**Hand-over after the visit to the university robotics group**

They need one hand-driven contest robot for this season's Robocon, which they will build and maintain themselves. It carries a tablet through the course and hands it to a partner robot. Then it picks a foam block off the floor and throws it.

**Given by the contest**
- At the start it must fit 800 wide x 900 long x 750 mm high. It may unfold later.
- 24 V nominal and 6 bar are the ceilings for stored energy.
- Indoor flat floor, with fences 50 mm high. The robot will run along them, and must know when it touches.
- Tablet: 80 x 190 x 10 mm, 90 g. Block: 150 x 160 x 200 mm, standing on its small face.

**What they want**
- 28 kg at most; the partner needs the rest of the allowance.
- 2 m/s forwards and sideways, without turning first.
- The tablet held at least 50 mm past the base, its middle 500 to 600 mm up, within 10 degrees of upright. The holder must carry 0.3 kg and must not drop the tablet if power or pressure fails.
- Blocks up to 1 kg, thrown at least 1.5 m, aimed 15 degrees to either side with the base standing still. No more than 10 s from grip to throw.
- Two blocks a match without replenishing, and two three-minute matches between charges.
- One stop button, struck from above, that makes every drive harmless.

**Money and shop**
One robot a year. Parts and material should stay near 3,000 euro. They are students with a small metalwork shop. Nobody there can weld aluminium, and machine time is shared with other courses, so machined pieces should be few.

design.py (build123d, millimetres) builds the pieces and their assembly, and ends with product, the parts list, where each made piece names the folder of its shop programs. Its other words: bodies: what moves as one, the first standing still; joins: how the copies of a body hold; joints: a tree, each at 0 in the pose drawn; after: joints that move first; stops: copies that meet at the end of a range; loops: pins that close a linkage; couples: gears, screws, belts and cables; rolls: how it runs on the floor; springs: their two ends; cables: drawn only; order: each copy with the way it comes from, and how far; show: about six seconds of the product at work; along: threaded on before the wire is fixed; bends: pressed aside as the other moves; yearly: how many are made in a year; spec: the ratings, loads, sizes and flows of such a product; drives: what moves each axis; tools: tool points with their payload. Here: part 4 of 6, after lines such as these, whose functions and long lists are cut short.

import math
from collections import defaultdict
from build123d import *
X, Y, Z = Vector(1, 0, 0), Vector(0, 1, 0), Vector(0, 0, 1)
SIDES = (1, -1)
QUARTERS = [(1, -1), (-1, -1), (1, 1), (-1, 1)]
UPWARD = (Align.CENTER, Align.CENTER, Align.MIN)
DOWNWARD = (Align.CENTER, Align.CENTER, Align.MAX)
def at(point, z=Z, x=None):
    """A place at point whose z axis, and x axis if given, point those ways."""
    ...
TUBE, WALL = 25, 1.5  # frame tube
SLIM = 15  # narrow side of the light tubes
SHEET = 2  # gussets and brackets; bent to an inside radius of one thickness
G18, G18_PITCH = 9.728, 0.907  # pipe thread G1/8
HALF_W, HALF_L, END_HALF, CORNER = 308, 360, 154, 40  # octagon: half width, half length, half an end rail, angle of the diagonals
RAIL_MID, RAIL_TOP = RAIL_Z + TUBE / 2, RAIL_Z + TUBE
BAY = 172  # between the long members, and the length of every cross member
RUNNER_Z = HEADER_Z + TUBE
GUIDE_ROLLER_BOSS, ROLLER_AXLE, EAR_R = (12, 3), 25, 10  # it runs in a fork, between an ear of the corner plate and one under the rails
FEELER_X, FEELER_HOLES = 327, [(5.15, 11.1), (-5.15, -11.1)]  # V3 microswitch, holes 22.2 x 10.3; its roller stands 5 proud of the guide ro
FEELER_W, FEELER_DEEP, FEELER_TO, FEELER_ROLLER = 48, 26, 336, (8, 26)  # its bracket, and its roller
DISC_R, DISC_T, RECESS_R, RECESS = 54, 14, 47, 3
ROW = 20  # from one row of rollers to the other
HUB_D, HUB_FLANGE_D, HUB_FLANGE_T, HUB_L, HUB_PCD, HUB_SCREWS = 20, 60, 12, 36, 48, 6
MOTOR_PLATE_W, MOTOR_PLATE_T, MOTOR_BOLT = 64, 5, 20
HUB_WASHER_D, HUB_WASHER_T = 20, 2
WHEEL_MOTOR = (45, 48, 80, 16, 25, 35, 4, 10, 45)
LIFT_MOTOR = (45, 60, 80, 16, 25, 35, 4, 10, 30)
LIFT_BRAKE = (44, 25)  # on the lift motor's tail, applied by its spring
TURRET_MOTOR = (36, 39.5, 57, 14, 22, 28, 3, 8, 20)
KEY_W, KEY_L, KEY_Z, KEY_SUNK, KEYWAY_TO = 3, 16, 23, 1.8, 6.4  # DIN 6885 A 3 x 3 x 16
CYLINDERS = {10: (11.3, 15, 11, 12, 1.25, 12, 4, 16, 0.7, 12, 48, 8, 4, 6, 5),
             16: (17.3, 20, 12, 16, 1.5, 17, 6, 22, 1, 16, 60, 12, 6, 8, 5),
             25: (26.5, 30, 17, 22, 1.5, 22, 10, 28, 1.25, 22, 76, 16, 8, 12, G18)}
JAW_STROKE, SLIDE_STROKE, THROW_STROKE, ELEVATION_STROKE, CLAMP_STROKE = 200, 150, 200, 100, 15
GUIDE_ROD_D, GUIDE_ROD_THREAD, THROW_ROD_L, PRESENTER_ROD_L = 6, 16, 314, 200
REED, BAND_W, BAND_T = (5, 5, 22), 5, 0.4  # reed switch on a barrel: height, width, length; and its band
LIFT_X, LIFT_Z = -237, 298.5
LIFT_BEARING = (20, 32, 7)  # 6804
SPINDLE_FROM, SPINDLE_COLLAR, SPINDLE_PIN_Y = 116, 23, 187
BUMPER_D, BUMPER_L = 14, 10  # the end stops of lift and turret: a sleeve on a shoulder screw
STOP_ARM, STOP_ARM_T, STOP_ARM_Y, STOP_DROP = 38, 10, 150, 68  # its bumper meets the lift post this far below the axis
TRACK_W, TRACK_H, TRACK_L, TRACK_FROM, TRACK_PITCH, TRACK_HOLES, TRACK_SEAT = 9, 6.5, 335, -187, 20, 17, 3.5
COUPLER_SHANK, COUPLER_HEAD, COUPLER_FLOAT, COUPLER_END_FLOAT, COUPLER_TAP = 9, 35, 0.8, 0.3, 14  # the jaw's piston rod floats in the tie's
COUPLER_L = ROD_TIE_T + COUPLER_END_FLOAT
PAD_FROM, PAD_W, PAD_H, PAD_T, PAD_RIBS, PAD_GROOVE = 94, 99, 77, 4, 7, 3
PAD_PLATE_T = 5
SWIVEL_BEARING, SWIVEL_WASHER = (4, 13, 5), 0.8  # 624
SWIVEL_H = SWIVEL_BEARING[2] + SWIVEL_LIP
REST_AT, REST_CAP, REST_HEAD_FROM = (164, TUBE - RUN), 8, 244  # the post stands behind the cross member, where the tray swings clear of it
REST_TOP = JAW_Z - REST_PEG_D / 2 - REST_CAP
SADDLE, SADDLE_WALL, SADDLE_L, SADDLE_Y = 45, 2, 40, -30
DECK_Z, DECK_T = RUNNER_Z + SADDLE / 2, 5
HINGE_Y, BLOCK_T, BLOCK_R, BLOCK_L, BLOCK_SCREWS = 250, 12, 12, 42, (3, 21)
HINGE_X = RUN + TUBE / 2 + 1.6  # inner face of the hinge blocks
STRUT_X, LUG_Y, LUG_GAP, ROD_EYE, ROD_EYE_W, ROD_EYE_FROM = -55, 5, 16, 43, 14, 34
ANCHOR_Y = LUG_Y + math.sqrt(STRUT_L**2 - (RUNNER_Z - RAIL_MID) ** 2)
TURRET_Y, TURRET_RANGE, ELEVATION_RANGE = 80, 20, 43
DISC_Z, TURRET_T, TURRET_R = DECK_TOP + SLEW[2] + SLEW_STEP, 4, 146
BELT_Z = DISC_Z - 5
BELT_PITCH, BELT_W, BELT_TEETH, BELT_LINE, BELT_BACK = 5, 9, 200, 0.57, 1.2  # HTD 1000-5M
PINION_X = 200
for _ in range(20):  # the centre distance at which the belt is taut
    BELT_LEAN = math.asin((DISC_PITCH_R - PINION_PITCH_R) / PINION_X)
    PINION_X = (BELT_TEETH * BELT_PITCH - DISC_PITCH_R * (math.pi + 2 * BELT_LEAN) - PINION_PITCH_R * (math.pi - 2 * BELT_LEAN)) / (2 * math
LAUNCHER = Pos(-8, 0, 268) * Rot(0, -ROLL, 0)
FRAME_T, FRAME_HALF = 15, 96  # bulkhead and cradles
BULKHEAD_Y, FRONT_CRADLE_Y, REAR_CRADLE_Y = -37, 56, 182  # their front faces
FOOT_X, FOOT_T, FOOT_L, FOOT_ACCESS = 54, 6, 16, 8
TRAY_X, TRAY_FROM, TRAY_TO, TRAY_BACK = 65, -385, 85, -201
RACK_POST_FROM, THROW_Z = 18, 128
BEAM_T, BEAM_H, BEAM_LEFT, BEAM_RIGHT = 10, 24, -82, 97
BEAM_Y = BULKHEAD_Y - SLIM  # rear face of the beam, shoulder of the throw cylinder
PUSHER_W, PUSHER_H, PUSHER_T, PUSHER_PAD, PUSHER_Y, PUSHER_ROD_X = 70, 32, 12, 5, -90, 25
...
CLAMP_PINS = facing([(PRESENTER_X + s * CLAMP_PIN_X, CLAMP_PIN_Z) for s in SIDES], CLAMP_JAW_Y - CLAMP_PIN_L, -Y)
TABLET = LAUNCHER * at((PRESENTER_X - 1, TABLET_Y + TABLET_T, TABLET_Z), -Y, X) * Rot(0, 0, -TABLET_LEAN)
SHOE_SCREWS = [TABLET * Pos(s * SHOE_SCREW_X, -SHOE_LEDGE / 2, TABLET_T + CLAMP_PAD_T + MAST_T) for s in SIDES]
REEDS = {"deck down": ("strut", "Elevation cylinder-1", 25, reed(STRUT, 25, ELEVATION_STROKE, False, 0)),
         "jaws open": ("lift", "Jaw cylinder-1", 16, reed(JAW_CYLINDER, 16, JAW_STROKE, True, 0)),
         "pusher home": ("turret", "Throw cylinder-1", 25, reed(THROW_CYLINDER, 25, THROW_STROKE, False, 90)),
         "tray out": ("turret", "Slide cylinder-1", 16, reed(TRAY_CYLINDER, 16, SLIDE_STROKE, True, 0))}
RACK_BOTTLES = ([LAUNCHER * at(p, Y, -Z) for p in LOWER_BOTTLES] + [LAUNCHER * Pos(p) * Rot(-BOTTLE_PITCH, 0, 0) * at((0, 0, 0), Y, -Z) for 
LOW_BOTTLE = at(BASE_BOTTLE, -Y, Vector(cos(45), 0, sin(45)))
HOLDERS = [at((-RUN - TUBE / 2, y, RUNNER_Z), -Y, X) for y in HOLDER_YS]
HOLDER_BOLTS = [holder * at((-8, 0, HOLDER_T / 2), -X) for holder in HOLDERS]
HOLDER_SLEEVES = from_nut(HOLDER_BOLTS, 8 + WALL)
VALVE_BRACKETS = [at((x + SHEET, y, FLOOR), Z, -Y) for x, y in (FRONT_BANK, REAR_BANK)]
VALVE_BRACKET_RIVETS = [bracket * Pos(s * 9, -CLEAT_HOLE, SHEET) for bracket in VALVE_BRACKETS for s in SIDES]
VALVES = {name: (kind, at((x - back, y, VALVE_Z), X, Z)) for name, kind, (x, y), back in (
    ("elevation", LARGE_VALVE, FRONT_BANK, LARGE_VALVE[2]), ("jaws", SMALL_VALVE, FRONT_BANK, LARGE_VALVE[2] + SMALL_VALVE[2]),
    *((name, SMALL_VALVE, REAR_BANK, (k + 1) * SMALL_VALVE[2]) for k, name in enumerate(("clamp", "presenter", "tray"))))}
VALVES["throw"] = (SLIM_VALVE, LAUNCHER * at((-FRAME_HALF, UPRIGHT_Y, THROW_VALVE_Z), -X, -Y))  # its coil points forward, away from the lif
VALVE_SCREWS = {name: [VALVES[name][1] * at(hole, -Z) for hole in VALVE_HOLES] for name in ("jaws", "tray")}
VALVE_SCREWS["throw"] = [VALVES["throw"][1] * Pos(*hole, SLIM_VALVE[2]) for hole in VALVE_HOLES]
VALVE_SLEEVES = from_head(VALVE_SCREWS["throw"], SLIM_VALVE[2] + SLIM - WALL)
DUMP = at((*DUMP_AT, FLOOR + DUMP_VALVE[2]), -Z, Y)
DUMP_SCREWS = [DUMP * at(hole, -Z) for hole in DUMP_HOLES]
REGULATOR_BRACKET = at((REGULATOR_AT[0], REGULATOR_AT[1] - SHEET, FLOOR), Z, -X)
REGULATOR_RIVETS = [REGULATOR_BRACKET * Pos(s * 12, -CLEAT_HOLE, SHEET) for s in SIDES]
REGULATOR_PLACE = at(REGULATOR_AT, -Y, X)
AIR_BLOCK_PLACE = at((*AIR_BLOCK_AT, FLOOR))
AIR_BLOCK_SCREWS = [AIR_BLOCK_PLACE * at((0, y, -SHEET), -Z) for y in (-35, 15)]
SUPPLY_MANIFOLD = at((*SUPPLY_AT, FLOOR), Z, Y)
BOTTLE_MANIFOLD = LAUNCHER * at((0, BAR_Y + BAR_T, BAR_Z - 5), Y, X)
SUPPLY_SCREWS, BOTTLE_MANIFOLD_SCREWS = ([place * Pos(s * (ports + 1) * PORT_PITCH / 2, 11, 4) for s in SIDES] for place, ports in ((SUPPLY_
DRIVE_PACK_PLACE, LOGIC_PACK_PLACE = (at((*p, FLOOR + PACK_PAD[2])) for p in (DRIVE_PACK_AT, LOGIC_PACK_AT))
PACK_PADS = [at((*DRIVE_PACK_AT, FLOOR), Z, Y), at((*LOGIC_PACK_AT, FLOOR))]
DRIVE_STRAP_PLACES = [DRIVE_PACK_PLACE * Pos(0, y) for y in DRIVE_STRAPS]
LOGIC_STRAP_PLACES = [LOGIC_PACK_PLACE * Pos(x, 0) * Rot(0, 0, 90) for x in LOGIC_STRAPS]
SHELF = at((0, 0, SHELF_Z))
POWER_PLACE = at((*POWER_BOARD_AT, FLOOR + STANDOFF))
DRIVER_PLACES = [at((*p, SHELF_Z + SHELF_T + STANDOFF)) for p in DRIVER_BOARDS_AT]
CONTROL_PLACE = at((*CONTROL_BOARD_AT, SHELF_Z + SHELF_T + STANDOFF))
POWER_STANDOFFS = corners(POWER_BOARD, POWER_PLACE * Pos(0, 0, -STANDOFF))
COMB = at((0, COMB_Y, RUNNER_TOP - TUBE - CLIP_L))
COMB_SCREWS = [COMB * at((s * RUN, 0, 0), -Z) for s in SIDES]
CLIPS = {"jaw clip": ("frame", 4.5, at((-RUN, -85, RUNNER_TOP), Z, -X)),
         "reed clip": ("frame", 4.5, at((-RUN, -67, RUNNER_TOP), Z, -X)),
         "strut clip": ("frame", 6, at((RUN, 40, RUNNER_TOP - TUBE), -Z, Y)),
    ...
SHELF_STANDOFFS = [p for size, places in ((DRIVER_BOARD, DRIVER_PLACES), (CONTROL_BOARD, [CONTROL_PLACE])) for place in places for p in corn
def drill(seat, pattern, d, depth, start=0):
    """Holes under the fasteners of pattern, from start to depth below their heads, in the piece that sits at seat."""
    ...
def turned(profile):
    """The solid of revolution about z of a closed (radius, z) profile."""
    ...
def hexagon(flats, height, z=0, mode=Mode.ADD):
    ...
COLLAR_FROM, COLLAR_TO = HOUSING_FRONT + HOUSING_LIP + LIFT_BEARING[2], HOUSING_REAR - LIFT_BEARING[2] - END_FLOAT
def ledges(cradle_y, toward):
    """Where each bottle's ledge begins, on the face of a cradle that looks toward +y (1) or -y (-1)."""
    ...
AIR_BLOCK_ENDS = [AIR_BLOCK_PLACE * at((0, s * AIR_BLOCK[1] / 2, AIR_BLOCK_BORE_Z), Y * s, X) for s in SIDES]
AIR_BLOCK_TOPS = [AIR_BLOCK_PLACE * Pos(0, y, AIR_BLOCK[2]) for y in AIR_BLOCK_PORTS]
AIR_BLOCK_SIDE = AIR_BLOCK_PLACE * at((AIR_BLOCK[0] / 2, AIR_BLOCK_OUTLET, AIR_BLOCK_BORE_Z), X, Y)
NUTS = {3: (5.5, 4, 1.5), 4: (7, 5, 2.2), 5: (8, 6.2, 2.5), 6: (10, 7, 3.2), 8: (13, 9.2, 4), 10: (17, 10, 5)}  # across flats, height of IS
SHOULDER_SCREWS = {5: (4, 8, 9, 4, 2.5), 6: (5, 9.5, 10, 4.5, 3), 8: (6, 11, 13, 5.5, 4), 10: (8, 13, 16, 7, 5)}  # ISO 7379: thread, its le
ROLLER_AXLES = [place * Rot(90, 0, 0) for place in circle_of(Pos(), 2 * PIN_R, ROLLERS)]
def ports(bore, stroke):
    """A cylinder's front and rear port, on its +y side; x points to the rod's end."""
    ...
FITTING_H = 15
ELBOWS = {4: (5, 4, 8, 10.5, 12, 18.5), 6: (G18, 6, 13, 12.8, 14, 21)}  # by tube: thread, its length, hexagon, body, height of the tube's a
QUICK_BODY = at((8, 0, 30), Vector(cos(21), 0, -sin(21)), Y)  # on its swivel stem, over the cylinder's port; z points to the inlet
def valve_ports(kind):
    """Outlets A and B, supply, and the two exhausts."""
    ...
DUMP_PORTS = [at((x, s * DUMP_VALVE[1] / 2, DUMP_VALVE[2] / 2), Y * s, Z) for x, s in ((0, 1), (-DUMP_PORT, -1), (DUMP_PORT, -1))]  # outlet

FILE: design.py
def make_relief_valve():
    with BuildPart() as valve:
        turned([(0, -6), (G18 / 2, -6), (G18 / 2, 0), (6, 0), (6, 26), (2, 26), (2, 33), (0, 33)])
        hexagon(13, 6)
    return valve.part


def make_fill_plug():
    with BuildPart() as plug:
        turned([(0, -6), (G18 / 2, -6), (G18 / 2, 0), (6, 0), (6, 22), (4.5, 23), (4.5, 26), (6, 27), (6, 29), (3.6, 31), (3.6, 37), (2.5, 37), (2.5, 30), (0, 30)])
        hexagon(13, 14)
    return plug.part


SHUT_OFF_L = 34


def make_shut_off():
    with BuildPart() as valve:
        Cylinder(G18 / 2, 6, align=DOWNWARD)
        hexagon(19, SHUT_OFF_L)
        with Locations(at((0, 9, SHUT_OFF_L / 2), Y, Z)):
            Cylinder(5, 7, align=UPWARD)
            with Locations((6, 0, 7)):
                Box(24, 7, 5, align=UPWARD)
        Hole(2.75)
        with Locations((0, 0, SHUT_OFF_L)):
            Cylinder(G18 / 2, 7, align=DOWNWARD, mode=Mode.SUBTRACT)
    return valve.part


def manifold_ports(count):
    """The two end ports, then those on top."""
    half = (count + 1) * PORT_PITCH / 2 + 4
    return [at((s * half, 0, MANIFOLD_T / 2), X * s) for s in SIDES] + [at(((k - (count - 1) / 2) * PORT_PITCH, 0, MANIFOLD_T + 8)) for k in range(count)]


def make_manifold(count):
    half = (count + 1) * PORT_PITCH / 2
    with BuildPart() as manifold:
        Box(2 * half + 8, MANIFOLD_T, MANIFOLD_T, align=UPWARD)
        with Locations(*manifold_ports(count)[2:]):
            Cylinder(6, 9, align=DOWNWARD)
        with Locations(*[(s * half, 11) for s in SIDES]):
            Box(8, 9, 4, align=UPWARD)
            Hole(1.7)
        drill(Pos(), manifold_ports(count)[:1], 4.5, 2 * half)
        drill(Pos(), manifold_ports(count), 6, 14)
    return manifold.part


def make_bottle():
    """A 1.5 L drink bottle with five feet and a waist; its base is at z = 0."""
    r, top = BOTTLE_D / 2, BOTTLE_L
    ring, bead, crest = ([(d / 2, top - low), (d / 2, top - high)] for d, high, low in (NECK_RING, NECK_BEAD, NECK_THREAD))

    def skin(wall, floor):
        Line((0, floor), (22, floor))
        ThreePointArc((22, floor), (r - wall - 6, floor + 10), (r - wall, BOTTLE_BASE + floor))
        Line((r - wall, BOTTLE_BASE + floor), (r - wall, WAIST_Z - WAIST_W / 2))
        ThreePointArc((r - wall, WAIST_Z - WAIST_W / 2), (r - wall - WAIST_DEEP, WAIST_Z), (r - wall, WAIST_Z + WAIST_W / 2))
        Line((r - wall, WAIST_Z + WAIST_W / 2), (r - wall, BOTTLE_SHOULDER))
        ThreePointArc((r - wall, BOTTLE_SHOULDER), (36 - wall, 250), (13 - wall, top - 26))

    with BuildPart() as bottle:
        with BuildSketch(Plane.XZ):
            with BuildLine():
                skin(0, 0)
                Polyline((13, top - 26), (13, ring[0][1]), *ring, (13, ring[1][1]), (13, bead[0][1]), *bead, *crest, (NECK_LIP / 2, crest[1][1]), (NECK_LIP / 2, top), (0, top), (0, 0))
            make_face()
        revolve(axis=Axis.Z)
        for k in range(5):  # the valleys between the feet
            with Locations(Rot(0, 0, 72 * k) * Pos(34, 0, 0) * Rot(0, 52, 0)):
                Cylinder(7.5, 90, mode=Mode.SUBTRACT)
        with BuildSketch(Plane.XZ):
            with BuildLine():
                skin(0.8, 14)
                Polyline((12.2, top - 26), (10.9, top - 22), (10.9, top), (0, top), (0, 14))
            make_face()
        revolve(axis=Axis.Z, mode=Mode.SUBTRACT)
    return bottle.part


def make_bottle_tie():
    """A cable tie round a bottle and the ledge on its +x side."""
    r, ledge = BOTTLE_D / 2, BOTTLE_D / 2 + LIP_T
    leaves = LIP_HALF + math.degrees(math.acos(r / ledge))
    with BuildPart() as tie:
        with BuildSketch():
            for grown, mode in ((TIE_T, Mode.ADD), (0, Mode.SUBTRACT)):
                with BuildLine():
                    over = CenterArc((0, 0), ledge + grown, -LIP_HALF, 2 * LIP_HALF)
                    rest = CenterArc((0, 0), r + grown, leaves, 360 - 2 * leaves)
                    Line(over @ 1, rest @ 0)
                    Line(rest @ 1, over @ 0)
                make_face(mode=mode)
        extrude(amount=TIE_W)
    return tie.part


# ================================================================ bought: electrics
def make_pack(size):
    with BuildPart() as pack:
        Box(*size, align=UPWARD)
        fillet(pack.edges().filter_by(Axis.Y if size[1] > size[0] else Axis.X), 3)
    return pack.part


def make_strap(width, high):
    """A hook-and-loop strap round a pack and its pad, and under the plate."""
    under = PACK_PAD[2] + SHEET
    with BuildPart() as strap:
        with BuildSketch(Plane.XZ):
            with Locations((0, (high - under) / 2)):
                RectangleRounded(width + 2 * STRAP_T, high + under + 2 * STRAP_T, 2)
                Rectangle(width, high + under, mode=Mode.SUBTRACT)
        extrude(amount=STRAP_W / 2, both=True)
    return strap.part


def clip_ways(d):
    """The middles of a clip's two ways, across it and above its foot."""
    return [(s * (d + CLIP_WALL) / 2, d / 2 + CLIP_WALL) for s in SIDES]


def make_clip(d):
    """A stick-on clip; its runs lie along x."""
    with BuildPart() as clip:
        with BuildSketch(Plane.YZ):
            Rectangle(2 * d + 3 * CLIP_WALL, d + CLIP_WALL + 0.5, align=(Align.CENTER, Align.MIN))
            with Locations(*clip_ways(d)):
                Circle(d / 2 + 0.1, mode=Mode.SUBTRACT)
                Rectangle(0.6 * d, d, align=(Align.CENTER, Align.MIN), mode=Mode.SUBTRACT)
        extrude(amount=CLIP_L / 2, both=True)
        Box(2 * d + 3 * CLIP_WALL, 2 * d + 3 * CLIP_WALL, 1, align=UPWARD)
    return clip.part


def make_stop_button():
    """The panel lies on z = -2 to 0."""
    with BuildPart() as button:
        turned([(0, -16), (11, -16), (11, 0), (14.75, 0), (14.75, 11), (9, 11), (9, 20), (20, 20), (20, 33), (14, 39), (0, 39)])
    return button.part


def make_stop_contacts():
    with BuildPart() as contacts:
        with Locations((0, 0, -10)):
            Box(38, 26, 37, align=DOWNWARD)
            Cylinder(10.96, 6, align=DOWNWARD, mode=Mode.SUBTRACT)
    return contacts.part


def make_main_switch():
    with BuildPart() as switch:
        turned([(0, -3), (3, -3), (3, 6), (1.3, 6), (1.6, 15), (0, 16)])
        with Locations((0, 0, -SHEET)):
            Box(13, 11.5, 11, align=DOWNWARD)
        with Locations(*[(0, s * 2.4, -13) for s in SIDES]):
            Box(10, 0.8, 5, align=DOWNWARD)
    return switch.part


def make_feeler():
    """A V3 microswitch on its side, with its roller lever toward +x."""
    with BuildPart() as switch:
        Box(15.9, 27.8, 10.3, align=UPWARD)
        with Locations(Pos(7.5, -12, 3) * Rot(0, 0, -14)):
            Box(0.8, 30, 4.3, align=(Align.CENTER, Align.MIN, Align.MIN))
            with Locations((2, 28, 7)):
                Cylinder(FEELER_ROLLER[0] / 2, FEELER_ROLLER[1], align=DOWNWARD)
        with Locations(*FEELER_HOLES):
            Hole(1.55)
    return switch.part


def make_reed_switch():
    with BuildPart() as switch:
        Box(*REED, align=(Align.MIN, Align.CENTER, Align.CENTER))
    return switch.part


def make_switch_band(bore):
    """A band round a barrel and the reed switch on its +x side."""
    with BuildPart() as band:
        with BuildSketch():
            for grown, mode in ((BAND_T, Mode.ADD), (0, Mode.SUBTRACT)):
                r = CYLINDERS[bore][0] / 2 + grown
                x, y = r + REED[0], REED[1] / 2 + grown
                leaves = math.degrees(math.atan2(y, x) + math.acos(r / math.hypot(x, y)))
                with BuildLine():
                    rest = CenterArc((0, 0), r, leaves, 360 - 2 * leaves)
                    Polyline(rest @ 1, (x, -y), (x, y), rest @ 0)
                make_face(mode=mode)
        extrude(amount=BAND_W / 2, both=True)
    return band.part


def make_sensor():
    with BuildPart() as sensor:
        Box(33, 20, 11, align=UPWARD)
        chamfer(sensor.edges().filter_by(Axis.Z), 1)
        with Locations(*[(s * 12.7, -3) for s in SIDES]):
            Hole(1.6)
    return sensor.part


# ================================================================ putting it together
# Each copy is entered once, with its place, the body that it moves with, and its step in the order of assembly.
# Screws in tapped metal and plain nuts get medium threadlocker, pipe threads sealing tape, and the slides a PTFE grease
PLACES, BODIES, JOINS, ORDER = defaultdict(list), defaultdict(list, frame=[]), [], []


def xyz(v):
    return [round(c, 4) + 0.0 for c in Vector(v)]


def axis_of(place):
    return Plane(place).z_dir


def hinge(name, on, moves, place, way=None, **more):
    return {"name": name, "type": "hinge", "on": on, "moves": moves, "at": xyz(place.position), "axis": xyz(way or axis_of(place)), **more}


def enter(body, name, place):
    PLACES[name].append(place)
    BODIES[body].append(f"{name}-{len(PLACES[name])}")
    return BODIES[body][-1]


def way_in(way, travel, via):
    return {"path": [xyz(Vector(way) * travel), xyz(via)]} if via else {"from": xyz(way), "travel": travel}


def put(steps, body, name, places, way=None, travel=30, via=None, **how):
    """Copies that come from way, or each along its own z, and before that from via; those that come the same way go in one step."""
    ways, names = defaultdict(list), []
    for place in places if isinstance(places, list) else [places]:
        names.append(enter(body, name, place))
        ways[tuple(xyz(way or axis_of(place)))].append(names[-1])
    steps += [{"put": copies, **(how or way_in(key, travel, via))} for key, copies in ways.items()]
    return names


def put_unit(steps, parts, way, travel):
    """The parts (body, name, place) of one bought unit."""
    names = [enter(*part) for part in parts]
    steps.append({"put": names, "from": xyz(way), "travel": travel})
    return names


def fit(steps, label, bench, way, travel, via=None):
    steps += [{"group": label, "steps": bench}, {"put": ["@" + label], **way_in(way, travel, via)}]


def join(how, a, *others):
    JOINS.extend([a, b, how] for b in others)


def screw(steps, body, name, pattern):
    return put(steps, body, name, pattern, travel=float(name.rpartition("x")[2]) + 2)


def nut(steps, body, name, pattern, grip, via=None):
    return put(steps, body, name, [place * Pos(0, 0, -grip) * Rot(180, 0, 0) for place in pattern], travel=13, via=via)


def bolt(steps, body, name, pattern, grip):
    screw(steps, body, name, pattern)
    nut(steps, body, "Lock nut " + name.split()[-1].partition("x")[0], pattern, grip)


def pivot(steps, body, d, length, pattern, via=None):
    """Shoulder screws with their washers and nuts."""
    thread = SHOULDER_SCREWS[d][0]
    names = put(steps, body, f"Shoulder screw {d}x{length}", pattern, travel=length + 14)
    nut(steps, body, f"Washer M{thread}", pattern, length, via)
    nut(steps, body, f"Lock nut M{thread}", pattern, length + 1.6, via)
    return names


def rivet(steps, body, pattern, name="Rivet"):
    put(steps, body, name, pattern, travel=12)


def roller(steps, body, name, place, washers, grip, way=None):
    """An acetal roller on a shoulder screw, whose shoulder stands on washers. way is the side from which they enter a fork."""
    foot = place * Pos(0, 0, -ROLLER_AXLE)
    for k in range(washers, 0, -1):
        put(steps, body, "Washer M5", foot * Pos(0, 0, -k), way, 30 if way else 12)
    if way:
        put(steps, name, "Guide roller", place * at((0, 0, -SHEET - 0.25), -Z), way)
    else:
        put(steps, body, "Washer M6", foot, travel=12)
        put(steps, name, "Guide roller", foot * Pos(0, 0, 1.6))
    put(steps, body, f"Shoulder screw 6x{ROLLER_AXLE}", place, travel=ROLLER_AXLE + 12)
    nut(steps, body, "Thin nut M5", [foot], washers + grip)


def bumper(steps, body, place):
    """An end stop that stands on the face at place."""
    put(steps, body, "Stop bumper", place, travel=15)
    put(steps, body, f"Shoulder screw 6x{BUMPER_L}", place * Pos(0, 0, BUMPER_L), travel=22)


def reed_switch(steps, label):
    body, barrel, bore, place = REEDS[label]
    switch, = put(steps, body, "Reed switch", place * Pos(CYLINDERS[bore][0] / 2, 0), Plane(place).x_dir, 8)
    join("tie", *put(steps, body, f"Switch band {bore} mm", place, in_place="tied"), switch, barrel)


def clips(steps, base, *labels):
    for body, d, place in (CLIPS[label] for label in labels):
        join("glue", base, *put(steps, body, "Tube clip" if d == 6 else "Cable clip", place, travel=12))


def gear_motor(steps, kind, body, driven, face, way=None):
    return put_unit(steps, [(body, f"{kind} gearbox", face), (body, f"{kind} motor", face), (driven, f"{kind} shaft", face)], way or -axis_of(face), 50)


def cylinder(steps, kind, body, driven, place, way, travel, out=0):
    return put_unit(steps, [(body, f"{kind} cylinder", place), (driven, f"{kind} piston", place * Pos(0, 0, out))], way, travel)


MOUTHS = {}  # where each air tube ends: the body, and a place whose z points out of the fitting


def fitting(steps, body, label, port, d=6):
    put(steps, body, f"Fitting {d} mm", port, travel=8)
    MOUTHS[label] = (body, port * Pos(0, 0, FITTING_H))


def elbow(steps, body, label, port, d, turn=0, travel=7, name=None):
    put(steps, body, name or f"Elbow {d} mm", port * Rot(0, 0, turn), travel=travel)
    MOUTHS[label] = (body, port * Rot(0, 0, turn) * at((ELBOWS[d][5], 0, ELBOWS[d][4]), X))


def elbows(steps, body, label, place, bore, stroke, turns, travel=7):
    for end, port, turn in zip(("front", "rear"), ports(bore, stroke), turns):
        elbow(steps, body, f"{label} {end}", place * port, 6 if bore > 16 else 4, turn, travel)


VALVE_NAMES = {LARGE_VALVE: "Large", SMALL_VALVE: "Small", SLIM_VALVE: "Slim"}


def valve(steps, body, label, way):
    kind, place = VALVES[label]
    size, bench = VALVE_NAMES[kind], []
    button = [(body, f"{size} valve button", place * at((kind[0] / 2 + kind[3] - 10, kind[1] / 2 - 0.5, kind[2] / 2), Y))] * (kind != SLIM_VALVE)
    put_unit(bench, [(body, f"{size} valve", place), (body, f"{size} valve coil", place), *button], Z, 30)
    a, b, supply, *exhausts = (place * port for port in valve_ports(kind))
    if kind == SLIM_VALVE:
        elbow(bench, body, f"{label} A", a, 6, 75)
        fitting(bench, body, f"{label} B", b)
    else:
        for end, port in (("A", a), ("B", b)):
            fitting(bench, body, f"{label} {end}", port, 6 if kind == LARGE_VALVE else 4)
    fitting(bench, body, f"{label} P", supply)
    put(bench, body, "Exhaust throttle", exhausts, travel=8)
    fit(steps, f"{label} valve", bench, way, 40)


def bottle(steps, body, label, place, way, travel, turn=None):
    bench, seat = [], place * Pos(0, 0, BOTTLE_L - GASKET_SQUEEZE)
    name, = put(bench, body, "Bottle", place)
    put(bench, body, "Cap gasket", seat)
    put(bench, body, "Bottle cap", seat * Pos(0, 0, GASKET_T - CAP_DEEP), travel=15)
    port = seat * Pos(0, 0, GASKET_T - CAP_DEEP + CAP_L)
    fitting(bench, body, label, port) if turn is None else elbow(bench, body, label, port, 6, turn)
    fit(steps, label, bench, way, travel)
    return name


def tie(steps, body, place, tied, holder):
    name, = put(steps, body, "Bottle tie", place, in_place="tied")
    join("tie", name, tied, holder)


def build_drive(steps, side, wheel, face, bolts):
    """A wheel with its motor and plate: one unit, held by two screws."""
    bench, rim, body, out = [], [], f"{side} wheel", axis_of(wheel)
    put(bench, "frame", "Motor plate", face)
    gear_motor(bench, "Wheel", "frame", body, face)
    screw(bench, "frame", "Countersunk screw M4x10", circle_of(face * Pos(0, 0, MOTOR_PLATE_T), WHEEL_MOTOR[5], 4, 45))
    put(bench, body, "Key", face * Pos(WHEEL_MOTOR[7] / 2 - KEY_SUNK, 0, KEY_Z), Plane(face).x_dir, 5)
    put(rim, body, "Hub", wheel)
    for s in SIDES:
        row = wheel * Rot(0, 0, 90 * (s < 0)) * Rot(90 - 90 * s, 0, 0) * Pos(0, 0, ROW / 2)
        rollers = {f"roller {len(ROLLER_JOINTS) + k}": row * axle for k, axle in enumerate(ROLLER_AXLES, 1)}
        put_unit(rim, [(body, "Wheel disc", row), (body, "Wheel rim", row), *[(name, "Roller", axle) for name, axle in rollers.items()]], out * s, 30)
        ROLLER_JOINTS.extend(hinge(name, body, name, axle) for name, axle in rollers.items())
        screw(rim, body, "Button screw M4x16", circle_of(row * Pos(0, 0, DISC_T / 2 - RECESS), HUB_PCD, HUB_SCREWS))
    fit(bench, body, rim, out, 45)
    put(bench, body, "Hub washer", wheel * Pos(0, 0, HUB_L / 2))
    screw(bench, body, "Button screw M4x10", wheel * Pos(0, 0, HUB_L / 2 + HUB_WASHER_T))
    fit(steps, f"{side} drive", bench, Z, 100)
    screw(steps, "frame", "Cap screw M5x30", bolts)

def build_base(steps):
    put(steps, "frame", "End rail", END_RAILS[0], Z)
    for name, places in (("Long member", LONG_MEMBERS), ("End rail", END_RAILS[1:]), ("Diagonal rail", DIAGONALS), ("Side rail", SIDE_RAILS), ("Cross member", CROSS_MEMBERS),
                         ("Rest member", REST_MEMBER), ("Lift member", LIFT_MEMBER), ("Motor member", MOTOR_MEMBERS)):
        put(steps, "frame", name, places, Z)
    for corner in ("Front right", "Front left", "Rear right", "Rear left"):
        put(steps, "frame", f"{corner} plate", CORNER_PLATE, travel=110)
    put(steps, "frame", "Member strap", STRAPS, -Z)
    put(steps, "frame", "Roller ear", ROLLER_EARS, -Z)
    rivet(steps, "frame", BASE_RIVETS + STRAP_RIVETS + EAR_RIVETS)
    put(steps, "frame", "Crush sleeve", MOTOR_SLEEVES)
    for k, (side, wheel) in enumerate(WHEELS.items()):
        build_drive(steps, side, wheel, MOTOR_FACES[k], MOTOR_BOLTS[2 * k:2 * k + 2])
    for k, place in enumerate(GUIDE_ROLLERS):
        roller(steps, "frame", f"guide roller {k + 1}", place, 2, SHEET, X * QUARTERS[k][0])
    put(steps, "frame", "Feeler bracket", FEELER_BRACKETS, Z)
    rivet(steps, "frame", FEELER_RIVETS)
    put(steps, "frame", "Feeler switch", FEELERS, -Z)
    bolt(steps, "frame", "Cap screw M3x18", FEELER_SCREWS, 10.3 + SHEET)


def build_posts(steps):
    sensor, rest, tower = [], [], []
    put(sensor, "frame", "Sensor post", SENSOR_POST)
    put(sensor, "frame", "Cleat", CLEAT_PLACE, X)
    put(sensor, "frame", "Sensor plate", SENSOR_PLATE, Y)
    rivet(sensor, "frame", CLEAT_POST_RIVETS, "Wall rivet")
    rivet(sensor, "frame", SENSOR_RIVETS)
    put(sensor, "frame", "Block sensor", SENSOR)
    bolt(sensor, "frame", "Cap screw M3x18", SENSOR_SCREWS, 11 + SHEET)
    post, = put(rest, "frame", "Rest post", REST_POST)
    put(rest, "frame", "Rest head", REST_HEAD)
    put(rest, "frame", "Crush sleeve", REST_SLEEVES + REST_FOOT_SLEEVES)
    bolt(rest, "frame", "Button screw M4x35", REST_BOLTS, SHEET + TUBE)
    join("press", post, *put(rest, "frame", "Rest cap", at((*REST_AT, REST_TOP))))
    put(tower, "frame", "Lift post", LIFT_POST)
    put(tower, "frame", "Front brace", BRACES[0], -Y)
    put(tower, "frame", "Rear brace", BRACES[1], Y)
    rivet(tower, "frame", BRACE_RIVETS)
    clips(tower, "Lift post-1", "post clip", "brake clip")
    for label, bench in (("sensor post", sensor), ("rest post", rest), ("lift post", tower)):
        fit(steps, label, bench, Z, 60)
    rivet(steps, "frame", CLEAT_FOOT_RIVETS, "Cleat rivet")
    put(steps, "frame", "Crush sleeve", REST_MEMBER_SLEEVES)
    bolt(steps, "frame", "Cap screw M4x60", REST_FOOT_BOLTS, 2 * TUBE)
    rivet(steps, "frame", BRACE_FOOT_RIVETS, "Long rivet")
    put(steps, "frame", "Washer M5", [place * Pos(0, 0, -1) for place in BRACE_BOLTS], travel=12)
    put(steps, "frame", "Crush sleeve", BRACE_SLEEVES)
    bolt(steps, "frame", "Cap screw M5x40", BRACE_BOLTS, 1 + 2 * SHEET + TUBE)


def build_air_supply(steps):
    put(steps, "frame", "Supply manifold", SUPPLY_MANIFOLD, travel=100)
    bolt(steps, "frame", "Cap screw M3x12", SUPPLY_SCREWS, 4 + SHEET)
    dump, (outlet, supply, exhaust) = [], (DUMP * port for port in DUMP_PORTS)
    put_unit(dump, [("frame", "Dump valve", DUMP), ("frame", "Dump valve coil", DUMP)], Z, 30)
    elbow(dump, "frame", "dump A", outlet, 6, 180, name="Soft-start elbow")
    elbow(dump, "frame", "dump P", supply, 6, 90)
    put(dump, "frame", "Silencer", exhaust, travel=8)
    fit(steps, "dump valve", dump, Z, 60)
    bolt(steps, "frame", "Cap screw M3x25", DUMP_SCREWS, DUMP_VALVE[2] + SHEET)
    put(steps, "frame", "Valve bracket", VALVE_BRACKETS)
    put(steps, "frame", "Regulator bracket", REGULATOR_BRACKET)
    rivet(steps, "frame", VALVE_BRACKET_RIVETS + REGULATOR_RIVETS, "Plate rivet")
    for label in ("elevation", "jaws", "clamp", "presenter", "tray"):
        valve(steps, "frame", label, Z)
    bolt(steps, "frame", "Cap screw M3x50", VALVE_SCREWS["jaws"], LARGE_VALVE[2] + SMALL_VALVE[2] + SHEET)
    bolt(steps, "frame", "Cap screw M3x60", VALVE_SCREWS["tray"], 3 * SMALL_VALVE[2] + SHEET)
    regulator, block = [], []
    put(regulator, "frame", "Regulator", REGULATOR_PLACE)
    inlet, outlet, top = (REGULATOR_PLACE * at(Vector(0, 0, -20) + way * REGULATOR / 2, way, -Z) for way in (-X, X, Y))
    elbow(regulator, "frame", "regulator in", inlet, 6)
    elbow(regulator, "frame", "regulator out", outlet, 6, -100)
    put(regulator, "frame", "Gauge", top, travel=8)
    fit(steps, "regulator", regulator, Y, 26, Z * 150)
    put(steps, "frame", "Regulator nut", REGULATOR_PLACE * Pos(0, 0, SHEET), travel=10)
    join("press", "Regulator-1", *put(steps, "frame", "Regulator knob", REGULATOR_PLACE * Pos(0, 0, 10), travel=14))  # it clips on
    put(block, "frame", "Air block", AIR_BLOCK_PLACE)
    fitting(block, "frame", "store base", AIR_BLOCK_ENDS[1])
    fitting(block, "frame", "store rack", AIR_BLOCK_TOPS[1])
    for name, port in (("Relief valve", AIR_BLOCK_TOPS[2]), ("Gauge", AIR_BLOCK_TOPS[0]), ("Fill plug", AIR_BLOCK_ENDS[0]), ("Shut-off valve", AIR_BLOCK_SIDE)):
        put(block, "frame", name, port, travel=8)
    elbow(block, "frame", "store out", AIR_BLOCK_SIDE * Pos(0, 0, SHUT_OFF_L), 6, 190)
    fit(steps, "air block", block, Z, 60)
    screw(steps, "frame", "Button screw M4x10", AIR_BLOCK_SCREWS)
    MOUTHS.update({f"supply {k}": ("frame", SUPPLY_MANIFOLD * port) for k, port in enumerate(manifold_ports(5))})


def build_electrics(steps):
    for plate, pad in zip(("Front left plate-1", "Rear left plate-1"), put(steps, "frame", "Pack pad", PACK_PADS)):
        join("glue", plate, pad)
    for kind, place, straps in (("Drive", DRIVE_PACK_PLACE, DRIVE_STRAP_PLACES), ("Logic", LOGIC_PACK_PLACE, LOGIC_STRAP_PLACES)):
        pack, = put(steps, "frame", f"{kind} pack", place, travel=60)
        for strap in put(steps, "frame", f"{kind} pack strap", straps, in_place="tied"):
            join("tie", strap, pack)  # hook and loop, through two slots in the plate
    put(steps, "frame", "Standoff", POWER_STANDOFFS, travel=10)
    nut(steps, "frame", "Lock nut M3", POWER_STANDOFFS, SHEET)
    put(steps, "frame", "Power board", POWER_PLACE)
    screw(steps, "frame", "Cap screw M3x6", [place * Pos(0, 0, STANDOFF + BOARD_T) for place in POWER_STANDOFFS])
    put(steps, "frame", "Pillar", on_floor(PILLARS_AT), travel=10)
    nut(steps, "frame", "Lock nut M3", on_floor(PILLARS_AT), SHEET)
    shelf = []
    put(shelf, "frame", "Shelf", SHELF)
    put(shelf, "frame", "Standoff", SHELF_STANDOFFS, travel=10)
    nut(shelf, "frame", "Lock nut M3", SHELF_STANDOFFS, SHELF_T)
    fit(steps, "shelf", shelf, Z, 145)
    screw(steps, "frame", "Cap screw M3x8", on_floor(PILLARS_AT, PILLAR + SHELF_T))
    put(steps, "frame", "Driver board", DRIVER_PLACES)
    put(steps, "frame", "Control board", CONTROL_PLACE)
    screw(steps, "frame", "Cap screw M3x6", [place * Pos(0, 0, STANDOFF + BOARD_T) for place in SHELF_STANDOFFS])


def build_portals(steps):
    put(steps, "frame", "Portal post", PORTAL_POSTS, Z)
    put(steps, "frame", "Header", HEADERS, Z)
    for k, (runner, saddle) in enumerate(zip(RUNNERS, SADDLES)):
        bench = []
        put(bench, "frame", "Runner", runner)
        put(bench, "frame", "Saddle liner", saddle, -Y, HALF_L)
        put(bench, "frame", "Saddle", saddle, -Y, HALF_L)
        bolt(bench, "frame", "Cap screw M5x55", SADDLE_BOLTS[k:k + 1], SADDLE)
        clips(bench, f"Runner-{k + 1}", *(["strut clip", "runner clip"] if k else ["jaw clip", "reed clip"]))
        if k == 0:
            holders = put(bench, "frame", "Bottle holder", HOLDERS, -X)
            put(bench, "frame", "Crush sleeve", HOLDER_SLEEVES)
            bolt(bench, "frame", "Cap screw M4x40", HOLDER_BOLTS, TUBE + 8)
            name = bottle(bench, "frame", "base bottle", LOW_BOTTLE, -Plane(LOW_BOTTLE).x_dir, 60)
            for holder, y in zip(holders, HOLDER_YS):
                tie(bench, "frame", LOW_BOTTLE * Pos(0, 0, BASE_BOTTLE[1] - y + HOLDER_T + 4), name, holder)
        fit(steps, f"runner {k + 1}", bench, Z, 110)
    for name, places in (("Foot gusset", PORTAL_GUSSETS), ("Head gusset", PORTAL_GUSSETS)):
        put(steps, "frame", name, places[:2], -Y)
        put(steps, "frame", name, places[2:], Y)
    put(steps, "frame", "Side gusset", SIDE_GUSSETS[::2], X, 10)
    put(steps, "frame", "Side gusset", SIDE_GUSSETS[1::2], -X, 10)
    rivet(steps, "frame", FOOT_RIVETS + HEAD_RIVETS + SIDE_RIVETS)
    put(steps, "frame", "Cable comb", COMB, -Z, 10, X * 230)
    screw(steps, "frame", "Tapping screw 3.5x13", COMB_SCREWS)
    put(steps, "frame", "Switch panel", SWITCH_PANEL, Z)
    rivet(steps, "frame", PANEL_RIVETS)
    put(steps, "frame", "Main switch", MAIN_SWITCH, -Z, 30, X * 120)
    put(steps, "frame", "Switch nut", MAIN_SWITCH)
    button, = put(steps, "frame", "Stop button", STOP_PLACE)
    put(steps, "frame", "Stop button nut", STOP_PLACE * Pos(0, 0, -SHEET - 6), -Z)
    join("press", button, *put(steps, "frame", "Stop contacts", STOP_PLACE, -Z))  # the block latches on with a bayonet


def build_deck(steps):
    put(steps, "deck", "Deck", DECK)
    gear_motor(steps, "Turret", "deck", "pinion", TURRET_FACE)
    screw(steps, "deck", "Countersunk screw M3x10", circle_of(TURRET_FACE * Pos(0, 0, DECK_T), TURRET_MOTOR[5], 4, 45))
    blocks = put(steps, "deck", "Hinge block", HINGE_BLOCKS + LUG_BLOCKS, -Z)
    screw(steps, "deck", "Countersunk screw M4x12", BLOCK_SCREW_PLACES)
    put_unit(steps, [("deck", "Slew outer ring", SLEW_PLACE), ("turret", "Slew inner ring", SLEW_PLACE)], Z, 20)
    screw(steps, "deck", "Cap screw M4x12", SLEW_SCREWS)
    for s, block in zip(SIDES, blocks):
        join("press", block, *put(steps, "deck", "Bush 8 mm", at((s * HINGE_X, HINGE_Y, RUNNER_Z), X * -s), travel=12))
    strut = []
    cylinder(strut, "Elevation", "strut", "strut rod", STRUT, Z, 30)
    put(strut, "strut rod", "Rod nut M10", STRUT * Pos(0, 0, ROD_EYE_FROM - 5))
    put(strut, "strut rod", "Rod eye", STRUT * Pos(0, 0, ROD_EYE_FROM))
    elbows(strut, "strut", "elevation", STRUT, 25, ELEVATION_STROKE, (160, 25))
    reed_switch(strut, "deck down")
    fit(steps, "strut", strut, -Z, 40)
    pivot(steps, "deck", 10, 40, [at((STRUT_X - 20, LUG_Y, RUNNER_Z), -X)])
    put(steps, "deck", "Washer M5", TURRET_STOP * Pos(0, 0, -1), travel=12)
    bumper(steps, "deck", TURRET_STOP)
    table = []
    put(table, "turret", "Turret rim", DISC)
    put(table, "turret", "Turret disc", DISC)
    screw(table, "turret", "Tapping screw 3.5x13", RIM_SCREWS)
    for name, place in (("Bulkhead", BULKHEAD), ("Front cradle", FRONT_CRADLE), ("Rear cradle", REAR_CRADLE)):
        put(table, "turret", name, place, Z)
    bolt(table, "turret", "Cap screw M4x16", sum(FRAME_FEET, []), FOOT_T + TURRET_T)
    fit(steps, "turntable", table, Z, 30)
    screw(steps, "turret", "Cap screw M4x12", DISC_SCREWS)
    pinion = at((PINION_X, TURRET_Y, BELT_Z), Z, X)
    put(steps, "pinion", "Pinion", pinion, travel=20)
    screw(steps, "pinion", "Set screw M4x8", pinion * at((TURRET_MOTOR[7] / 2 - 1 + 8, 0, 0), X))
    put(steps, "deck", "Belt", Pos(0, TURRET_Y, BELT_Z - BELT_W / 2), in_place="wound")  # it is endless, and slipped over both pulleys
    roller(steps, "deck", "idler", IDLER, 1, DECK_T)
    clips(steps, "Deck-1", "deck clip")


def build_tray(steps):
    put(steps, "tray", "Tray cover", TRAY_COVER)
    under = -axis_of(LAUNCHER)
    put(steps, "tray", "Tray tube", TRAY_TUBES, under)
    put(steps, "tray", "Tray cross tube", TRAY_CROSS, under)
    put(steps, "tray", "Tab angle", TAB_ANGLE, under)
    rivet(steps, "tray", TRAY_TOP_RIVETS + TRAY_FACE_RIVETS + TAB_FOOT_RIVETS)
    rivet(steps, "tray", TAB_RIVETS, "Plate rivet")


def build_presenter(steps):
    cylinder(steps, "Slide", "turret", "presenter", PRESENTER_CYLINDER, -Y, 45)
    put(steps, "turret", "Nose nut M16", PRESENTER_CYLINDER * Pos(0, 0, BAR_T))
    elbows(steps, "turret", "presenter", PRESENTER_CYLINDER, 16, SLIDE_STROKE, (-120, -90))
    put(steps, "presenter", "Thin nut M6", PRESENTER_CYLINDER * Pos(0, 0, MAST_Y - BAR_Y - NUTS[6][2]))
    mast, = put(steps, "presenter", "Mast", MAST, Y, 15)
    put(steps, "presenter", "Tablet shoe", TABLET, Y)
    screw(steps, "presenter", "Tapping screw 3.5x13", SHOE_SCREWS)
    join("press", "Thrust bar-1", *put(steps, "turret", "Bush 6 mm", facing([(PRESENTER_X, PRESENTER_ROD_Z)], BAR_Y, -Y), travel=12))
    put(steps, "presenter", "Thin nut M6", facing([(PRESENTER_X, PRESENTER_ROD_Z)], MAST_Y, -Y), travel=8, via=Plane(LAUNCHER).x_dir * 50)
    put(steps, "presenter", "Presenter rod", facing([(PRESENTER_X, PRESENTER_ROD_Z)], MAST_Y + MAST_T, Y), -Y, 50)
    join("press", mast, *put(steps, "presenter", "Bush 5 mm", [pin * Pos(0, 0, -SPRING_L - 1) for pin in CLAMP_PINS], travel=12))
    cylinder(steps, "Clamp", "presenter", "clamp", CLAMP_CYLINDER, -Y, 40, CLAMP_DRAWN)
    put(steps, "presenter", "Nose nut M12", CLAMP_CYLINDER * Pos(0, 0, MAST_T))
    elbows(steps, "presenter", "clamp", CLAMP_CYLINDER, 10, CLAMP_STROKE, (180, 180))
    pad_z = MAST_TOP - 2 - CLAMP_PAD[1] / 2
    join("glue", mast, *put(steps, "presenter", "Clamp pad", MAST * at((0, pad_z, 0), -Z, X)))
    put(steps, "clamp", "Thin nut M4", CLAMP_CYLINDER * Pos(0, 0, CLAMP_JAW_Y - MAST_Y - NUTS[4][2]))
    jaw = []
    join("glue", *put(jaw, "clamp", "Clamp jaw", CLAMP_JAW), *put(jaw, "clamp", "Clamp pad", CLAMP_JAW * at((0, pad_z, CLAMP_JAW_T), Z, X)))
    fit(steps, "clamp jaw", jaw, Y, 15)
    put(steps, "clamp", "Thin nut M4", CLAMP_CYLINDER * Pos(0, 0, CLAMP_JAW_Y + CLAMP_JAW_T - MAST_Y))
    put(steps, "presenter", "Clamp spring", [pin * Pos(0, 0, -SPRING_L) for pin in CLAMP_PINS], -Y, 10)
    put(steps, "clamp", f"Shoulder screw 5x{CLAMP_PIN_L}", CLAMP_PINS, travel=CLAMP_PIN_L + 10)


def rack_bottles(steps, which, walls, way, travel):
    for k in which:
        name = bottle(steps, "turret", f"bottle {k + 1}", RACK_BOTTLES[k], way, travel, 70 if k == 3 else None)
        tie(steps, "turret", ledges(FRONT_CRADLE_Y, 1)[k] * Pos(0, 0, 8), name, walls[1])
        tie(steps, "turret", ledges(REAR_CRADLE_Y, -1)[k] * Pos(0, 0, 2), name, walls[2])

def build_launcher(steps):
    up, right = axis_of(LAUNCHER), Plane(LAUNCHER).x_dir
    walls = ["Bulkhead-1", "Front cradle-1", "Rear cradle-1"]
    cylinder(steps, "Slide", "turret", "tray", TRAY_CYLINDER, Y, 420, SLIDE_STROKE)
    put(steps, "turret", "Nose nut M16", TRAY_CYLINDER * Pos(0, 0, 8), travel=185)
    elbows(steps, "turret", "tray", TRAY_CYLINDER, 16, SLIDE_STROKE, (180, 0), 40)
    reed_switch(steps, "tray out")
    put(steps, "turret", "Rack post", RACK_POSTS, -Y)
    put(steps, "turret", "Short sleeve", RACK_SLEEVES, travel=SLIM)
    bolt(steps, "turret", "Cap screw M4x40", RACK_FOOT_BOLTS, SLIM + FRAME_T)
    put(steps, "tray", "Thin nut M6", facing([(0, 0)], TRAY_BACK + NUTS[6][2], -Y), travel=14)
    tray = []
    build_tray(tray)
    fit(steps, "tray", tray, -Y, 140)
    put(steps, "tray", "Thin nut M6", facing([(0, 0)], TRAY_BACK - SHEET, -Y), travel=10)
    bench = []
    beam, = put(bench, "turret", "Rack beam", RACK_BEAM)
    for name, (x, z) in zip(("Bush 6 mm", "Guide bush"), PUSHER_RODS):
        join("press", beam, *put(bench, "turret", name, RACK_BEAM * Pos(x, z, BEAM_T), travel=12))
    join("glue", beam, *put(bench, "turret", "Buffer", BUFFERS))
    fit(steps, "rack beam", bench, -Y, 60)
    screw(steps, "turret", "Button screw M4x25", RACK_HEAD_SCREWS)
    put(steps, "turret", "Rack guard", RACK_GUARD)
    put(steps, "turret", "Guide strip", STRIP, Y, 10)
    screw(steps, "turret", "Button screw M3x8", GUARD_SCREWS)
    screw(steps, "turret", "Cap screw M3x12", STRIP_SCREWS)
    cylinder(steps, "Throw", "turret", "pusher", THROW_CYLINDER, Y, 310)
    reed_switch(steps, "pusher home")
    put(steps, "turret", "Nose nut M22", THROW_CYLINDER * Pos(0, 0, BEAM_T), travel=45)
    front, rear = (THROW_CYLINDER * port for port in ports(25, THROW_STROKE))
    quick = front * Rot(0, 0, 90)
    put(steps, "turret", "Quick exhaust", quick, travel=8)
    put(steps, "turret", "Large silencer", quick * QUICK_BODY * at((0, 0, -22), -Z), travel=8)
    fitting(steps, "turret", "throw front", quick * QUICK_BODY * Pos(0, 0, 22))
    elbow(steps, "turret", "throw rear", rear, 6, 180)
    put(steps, "pusher", "Rod nut M10", PUSHER * Pos(0, 0, -5))
    head, rods = [], [PUSHER * Pos(x, z, PUSHER_T) for x, z in PUSHER_RODS]
    pusher, = put(head, "pusher", "Pusher", PUSHER)
    screw(head, "pusher", "Set screw M3x12", PUSHER_STUDS)
    put(head, "pusher", "Thin nut M3", [stud * Pos(0, 0, -PUSHER_STUD_OUT) for stud in PUSHER_STUDS], travel=8)
    nut(head, "pusher", "Thin nut M6", rods, PUSHER_T)
    put(head, "pusher", "Throw rod", rods, Y, 20)
    join("glue", pusher, *put(head, "pusher", "Pusher pad", PUSHER * Pos(0, 0, PUSHER_T)))
    fit(steps, "pusher", head, -Y, THROW_ROD_L)
    collars = [buffer * Pos(0, 0, STOP_COLLAR_Y - BEAM_Y) for buffer in BUFFERS]
    put(steps, "pusher", "Stop collar", collars, travel=20)
    put(steps, "pusher", "Thin nut M6", [collar * Pos(0, 0, STOP_COLLAR_L) for collar in collars], travel=12)
    put(steps, "turret", "Clevis", CLEVIS, Y)
    pivot(steps, "turret", 8, CLEVIS_W, [CLEVIS * at((CLEVIS_W / 2, 0, 0), X)])
    rack_bottles(steps, (0, 1), walls, Y, 220)
    clips(steps, *put(steps, "turret", "Right side plate", SIDE_PLATES[0], right), "presenter clip", "clamp clip")
    put(steps, "turret", "Thrust bar", THRUST_BAR, Y, 110)
    bolt(steps, "turret", "Cap screw M4x20", BAR_BOLTS, BAR_T + SHEET)
    left = []
    put(left, "turret", "Left side plate", SIDE_PLATES[1])
    put(left, "turret", "Rack upright", UPRIGHT, right)
    rivet(left, "turret", UPRIGHT_RIVETS)
    put(left, "turret", "Crush sleeve", UPRIGHT_SLEEVE)
    put(left, "turret", "Valve sleeve", VALVE_SLEEVES, travel=SLIM)
    valve(left, "turret", "throw", -right)
    bolt(left, "turret", "Cap screw M3x35", VALVE_SCREWS["throw"], SLIM_VALVE[2] + SLIM)
    put(left, "turret", "Flap", FLAP)
    bolt(left, "turret", "Button screw M3x8", FLAP_SCREWS, FLAP_T + SHEET)
    fit(steps, "left side", left, (Z * 0.15 - X).normalized(), 40)
    screw(steps, "turret", "Tapping screw 3.5x13", SIDE_SCREWS)
    clips(steps, walls[1], "throw clip")
    screw(steps, "turret", "Cap screw M5x35", UPRIGHT_SCREW)
    # the screw is turned until it pulls neither way on the cylinder; then one nut locks it to the bar and the other to the clevis
    put(steps, "turret", "Thin nut M6", facing([(0, THROW_Z)], BAR_Y, -Y) + facing([(0, THROW_Z)], CLEVIS_BACK, Y), up)
    screw(steps, "turret", "Cap screw M6x30", CLEVIS_SCREW)
    rack_bottles(steps, (2, 3), walls, up, 60)
    put(steps, "turret", "Bottle manifold", BOTTLE_MANIFOLD)
    screw(steps, "turret", "Cap screw M3x12", BOTTLE_MANIFOLD_SCREWS)
    MOUTHS.update({f"rack {k}": ("turret", BOTTLE_MANIFOLD * port) for k, port in enumerate(manifold_ports(3))})
    build_presenter(steps)


def build_jaw(steps, body, k):
    """The pad plate of the near (0) or far (1) jaw, with its swivelling pad."""
    plate, = put(steps, body, "Pad plate", PAD_PLATES[k], Y * (1 - 2 * k), 10)
    rivet(steps, body, PAD_RIVETS[k], "Jaw rivet")
    if k:
        put(steps, body, "Rest peg", REST_PEG)
        screw(steps, body, "Button screw M5x12", REST_PEG_SCREW)
    else:
        join("glue", plate, *put(steps, body, "Jaw pad", PAD_PLATES[k] * Pos(PAD_W / 2, 0, PAD_PLATE_T), travel=8))
    bench, pad, place = [], PADS[k], SWIVELS[k]
    disc, = put(bench, pad, "Swivel disc", place)
    join("press", disc, put_unit(bench, [(pad, "Swivel bearing outer ring", place), (body, "Swivel bearing inner ring", place)], -axis_of(place), 10)[0])
    join("glue", disc, *put(bench, pad, "Swivel pad", place * Pos(0, 0, SWIVEL_H), travel=8))
    put(steps, body, "Washer M4", place * Pos(0, 0, -SWIVEL_WASHER), travel=8)
    fit(steps, pad, bench, axis_of(place), 15)
    screw(steps, body, "Button screw M4x10", SWIVEL_SCREWS[k])


def build_lift(steps):
    head, drive, frame, far, near = [], [], [], [], []
    put(drive, "frame", "Lift plate", LIFT_FACE)
    gear_motor(drive, "Lift", "frame", "lift", LIFT_FACE)
    screw(drive, "frame", "Countersunk screw M4x10", circle_of(LIFT_FACE * Pos(0, 0, MOTOR_PLATE_T), LIFT_MOTOR[5], 4, 45))
    axle = []
    spindle, = put(axle, "lift", "Lift spindle", SPINDLE)
    for y, way in ((COLLAR_FROM - LIFT_BEARING[2], -Y), (COLLAR_TO, Y)):
        place = SPINDLE * Pos(0, 0, y)
        join("press", spindle, put_unit(axle, [("frame", "Lift bearing outer ring", place), ("lift", "Lift bearing inner ring", place)], way, 55)[1])
    fit(drive, "spindle", axle, -Y, 35)
    join("press", spindle, *put(drive, "lift", "Spindle pin", at((LIFT_X - 11, SPINDLE_PIN_Y, LIFT_Z), X)))
    put(head, "frame", "Lift housing", LIFT_HOUSING)
    fit(head, "lift drive", drive, Y, 95)
    screw(head, "frame", "Cap screw M4x12", LIFT_PLATE_SCREWS)
    fit(steps, "lift head", head, Z, 50)
    bolt(steps, "frame", "Cap screw M5x35", HOUSING_BOLTS, TUBE)
    put(frame, "lift", "Spine", SPINE)
    put(frame, "lift", "Crush sleeve", SPINE_SLEEVES)
    put(far, "lift", "Far beam", FAR_BEAM)
    put(far, "lift", "Far gusset", FAR_GUSSET, -Z)
    rivet(far, "lift", FAR_RIVETS)
    put(far, "lift", "Crush sleeve", FAR_SLEEVES)
    build_jaw(far, "lift", 1)
    fit(frame, "far jaw", far, Z, 80)
    bolt(frame, "lift", "Cap screw M5x60", FAR_BOLTS[:1], TUBE + SHEET + SPINE_GRIP)
    bolt(frame, "lift", "Cap screw M5x35", FAR_BOLTS[1:], SHEET + SPINE_GRIP)
    for k, (guide, carriage) in enumerate(zip(GUIDES, CARRIAGES)):
        bench = []
        put(bench, "lift", "Slide guide", guide)
        put(bench, "lift", "Carriage", carriage)
        screw(bench, "lift", "Cap screw M3x30", CARRIAGE_SCREWS[k])
        fit(frame, f"slide guide {k + 1}", bench, Z, 30)
    screw(frame, "lift", "Cap screw M5x35", GUIDE_FOOT_SCREWS)
    put(frame, "lift", "Cheek", CHEEK, -X)
    rivet(frame, "lift", CHEEK_RIVETS, "Wall rivet")
    put(frame, "lift", "Nose bracket", NOSE_BRACKET)
    screw(frame, "lift", "Button screw M4x25", GUIDE_SCREWS[0] + GUIDE_SCREWS[1])
    cylinder(frame, "Jaw", "lift", "jaw", JAW_CYLINDER, Y, 45)
    put(frame, "lift", "Nose nut M16", JAW_CYLINDER * Pos(0, 0, SHEET), travel=40)
    put(frame, "lift", "Wing", WING, Y)
    rivet(frame, "lift", WING_RIVETS, "Plate rivet")
    reed_switch(frame, "jaws open")
    elbows(frame, "lift", "jaws", JAW_CYLINDER, 16, JAW_STROKE, (180, 0))
    put(frame, "jaw", "Thin nut M6", ROD_COUPLER * Pos(0, 0, -COUPLER_HEAD - NUTS[6][2]), travel=16)
    put(near, "jaw", "Near arm", NEAR_ARM)
    put(near, "jaw", "Crush sleeve", ROD_TIE_SLEEVES)
    put(near, "jaw", "Near beam", NEAR_BEAM, X)
    put(near, "jaw", "Near gusset", NEAR_GUSSETS[0], Y)
    put(near, "jaw", "Near gusset", NEAR_GUSSETS[1], -Y)
    rivet(near, "jaw", NEAR_RIVETS + ARM_RIVETS)
    put(near, "jaw", "Jaw link", LINK)
    rivet(near, "jaw", LINK_RIVETS, "Jaw rivet")
    put(near, "jaw", "Rod tie", ROD_TIE)
    screw(near, "jaw", "Button screw M4x40", ROD_TIE_SCREWS)
    put(near, "jaw", "Rod coupler", ROD_COUPLER, Y, 35)
    put(near, "jaw", "Large washer M6", ROD_COUPLER * Pos(0, 0, COUPLER_L), travel=12)
    screw(near, "jaw", "Cap screw M6x12", ROD_COUPLER * Pos(0, 0, COUPLER_L + 1.6))
    runner = []
    put(runner, "jaw", "Slide tube", SLIDE)
    put(runner, "jaw", "Nut strip", NUT_STRIP, Y, TRACK_L + 10)
    put(runner, "jaw", "Guide rail", TRACK)
    screw(runner, "jaw", "Cap screw M3x8", TRACK_SCREWS)
    fit(near, "slide", runner, Y, 35)
    put(near, "jaw", "Slide packing", PACKINGS, Z, 40)
    bolt(near, "jaw", "Cap screw M4x35", SLIDE_BOLTS, TUBE)
    put(near, "jaw", "Knuckle", KNUCKLE, X, 220)
    screw(near, "jaw", "Tapping screw 3.5x9.5", KNUCKLE_SCREW)
    build_jaw(near, "jaw", 0)
    fit(frame, "near jaw", near, -Y, 345)
    stop = []
    put(stop, "lift", "Stop arm", STOP_ARM_PLACE)
    bumper(stop, "lift", LIFT_STOP)
    fit(frame, "stop arm", stop, Y, 20)
    fit(steps, "lift frame", frame, -Y, 42, Z * 250)
    bolt(steps, "lift", "Cap screw M5x35", SPINDLE_BOLTS[:1], TUBE)
    bolt(steps, "lift", "Cap screw M5x45", SPINDLE_BOLTS[1:], STOP_ARM)


PADS, ROLLER_JOINTS, upper = ("near pad", "far pad"), [], []
build_base(ORDER)
build_air_supply(ORDER)
build_electrics(ORDER)
build_posts(ORDER)
build_portals(ORDER)
build_deck(upper)
build_launcher(upper)
fit(ORDER, "deck and launcher", upper, Z, 220)
pivot(ORDER, "frame", 8, 40, HINGE_PINS, Vector(0, 160, 45))
put(ORDER, "frame", "Anchor spacer", at((-BAY / 2, ANCHOR_Y, RAIL_MID), X), -Z)
pivot(ORDER, "frame", 8, 65, [ANCHOR_PIN])
build_lift(ORDER)
put(ORDER, "presenter", "Tablet", TABLET, Plane(TABLET).y_dir, 50)


# ================================================================ leads and air tubes
def terminal(label, body, place, point, way=Z):
    MOUTHS[label] = (body, place * at(point, way))


def sockets(name, place, table, **taller):
    """The plugs on a board."""
    for label, (x, y) in table.items():
        terminal(f"{name} {label}", "frame", place, (x, y, BOARD_T + {**PLUG_HEIGHTS, **taller}.get(label.split()[0], 7)))


PLUG_HEIGHTS = {"pack": 10, "supply": 10, "motor": 10, "driver": 9, "ribbon": 9, "XT60": 32, "XT30": 22}  # the last two are mated pairs on the power board
sockets("power", POWER_PLACE, POWER_SOCKETS, driver=PLUG_HEIGHTS["XT30"])
sockets("control", CONTROL_PLACE, CONTROL_SOCKETS)
for k, place in enumerate(DRIVER_PLACES):
    sockets(f"driver {k + 1}", place, DRIVER_SOCKETS)
for pole, s in (("plus", -1), ("minus", 1)):
    terminal(f"power pack {pole}", "frame", POWER_PLACE * Pos(POWER_SOCKETS["pack"]), (0, s * 3.6, BOARD_T + PLUG_HEIGHTS["XT60"]))
    terminal(f"drive pack {pole}", "frame", DRIVE_PACK_PLACE, (s * -4, -DRIVE_PACK[1] / 2, DRIVE_PACK[2] + s * 6 - 14), -Y)
terminal("logic pack", "frame", LOGIC_PACK_PLACE, (LOGIC_PACK[0] / 2, 0, LOGIC_PACK[2] - 8), X)
for label, body, face, motor in [*((side, "frame", face, WHEEL_MOTOR) for side, face in zip(WHEELS, MOTOR_FACES)), ("turret", "deck", TURRET_FACE, TURRET_MOTOR)]:
    for lead, s in (("motor", 1), ("encoder", -1)):
        terminal(f"{label} {lead}", body, face, (s * 4, 0, -sum(motor[1:4]) - 4), -Z)
for lead, x in (("motor", 8), ("encoder", 0), ("brake", -8)):
    terminal(f"lift {lead}", "frame", LIFT_FACE, (x, 0, -sum(LIFT_MOTOR[1:4]) - LIFT_BRAKE[1] - 4), -Z)
for label, ((long, high, thick, pilot, coil), place) in {**VALVES, "dump": (DUMP_VALVE, DUMP)}.items():
    terminal(f"{label} coil", MOUTHS[f"{label} P"][0], place, (long / 2 + pilot + 1 + coil / 2, -high / 2 - 9, thick / 2), -Y)
for label, (body, _, bore, place) in REEDS.items():
    way = 1 if bore == 25 else -1  # the lead leaves toward the middle of the barrel
    terminal(label, body, place, (CYLINDERS[bore][0] / 2 + REED[0] / 2, 0, way * REED[2] / 2), Z * way)
for label, place, s in zip(("right", "left"), FEELERS, SIDES):
    terminal(f"feeler {label}", "frame", place, (-3, -s * 13.9, -1), Y * -s)
terminal("block sensor", "frame", SENSOR, (8, -10, 5.5), -Y)
for k, s in enumerate(SIDES):
    terminal(f"stop contact {k + 1}", "frame", STOP_PLACE, (s * 10, 0, -47), -Z)
terminal("stop link", "frame", STOP_PLACE, (-10, 7, -47), -Z)
for pole, s in (("logic", 1), ("drive", -1)):
    terminal(f"main switch {pole}", "frame", MAIN_SWITCH, (0, s * 2.4, -18), -Z)
for label, (x, _) in COMB_WAYS.items():
    terminal(f"comb {label}", "frame", COMB, (x, 0, CLIP_L / 2))
for label, (body, d, place) in CLIPS.items():
    for k, way in enumerate(clip_ways(d)):
        terminal(f"{label} {k + 1}", body, place, (0, *way), X)


def run(kind, start, end, *way):
    """A lead or tube between two ends. way lists its points and the clips that it passes; a body's name says what carries the points that follow."""
    (body, first), (last_body, last), (d, colour) = MOUTHS[start], MOUTHS[end], RUNS[kind]
    through = [[body, xyz(first.position), xyz(axis_of(first))]]
    for point in way:
        if point in MOUTHS:
            body, clip = MOUTHS[point]
            through += [[body, xyz((clip * Pos(0, 0, s * CLIP_L / 2)).position), xyz(axis_of(clip))] for s in (-1, 1)]
        elif isinstance(point, str):
            body = point
        else:
            through.append([body, list(point)])
    return {"d": d, "finish": f"{colour} rubber", "through": [*through, [last_body, xyz(last.position), xyz(-axis_of(last))]]}


# Diameter and colour of each kind of run
# A lead of several cores is one round run, and a loop that hangs free between two links has its points on the nearer one
RUNS = {"air 6": (6, "#e8581c"), "air 4": (4, "#e8581c"), "plus": (4, "red"), "minus": (4, "black"), "feed": (6, "red"), "power": (4.5, "red"), "signal": (3, "black"), "sensor": (3, "#e88a30"), "ribbon": (2, "grey")}
CABLES = [
    # bottles to the air block, the regulator, the dump valve and the manifold
    run("air 6", "bottle 1", "rack 2", (-63, 355, 328), (-57, 365, 341), (-49, 362, 357), (-43, 350, 367), (-39, 326, 370)),
    run("air 6", "bottle 2", "rack 4", (22, 358, 344), (5, 364, 358), (-9, 350, 370), (-13, 326, 374)),
    run("air 6", "bottle 3", "rack 1", (-91, 368, 392), (-83, 372, 374), (-77, 356, 357), (-81, 328, 354), (-84, 308, 357), (-79, 292, 360), (-67, 282, 363)),
    run("air 6", "bottle 4", "rack 3", (-20, 347, 388)),
    run("air 6", "store rack", "rack 0", (128, 266, 112), (73, 265, 118), (44, 263, 137), "comb rack", (26, 285, 211), "turret", (36, 310, 262), (63, 306, 325), (43, 287, 375)),
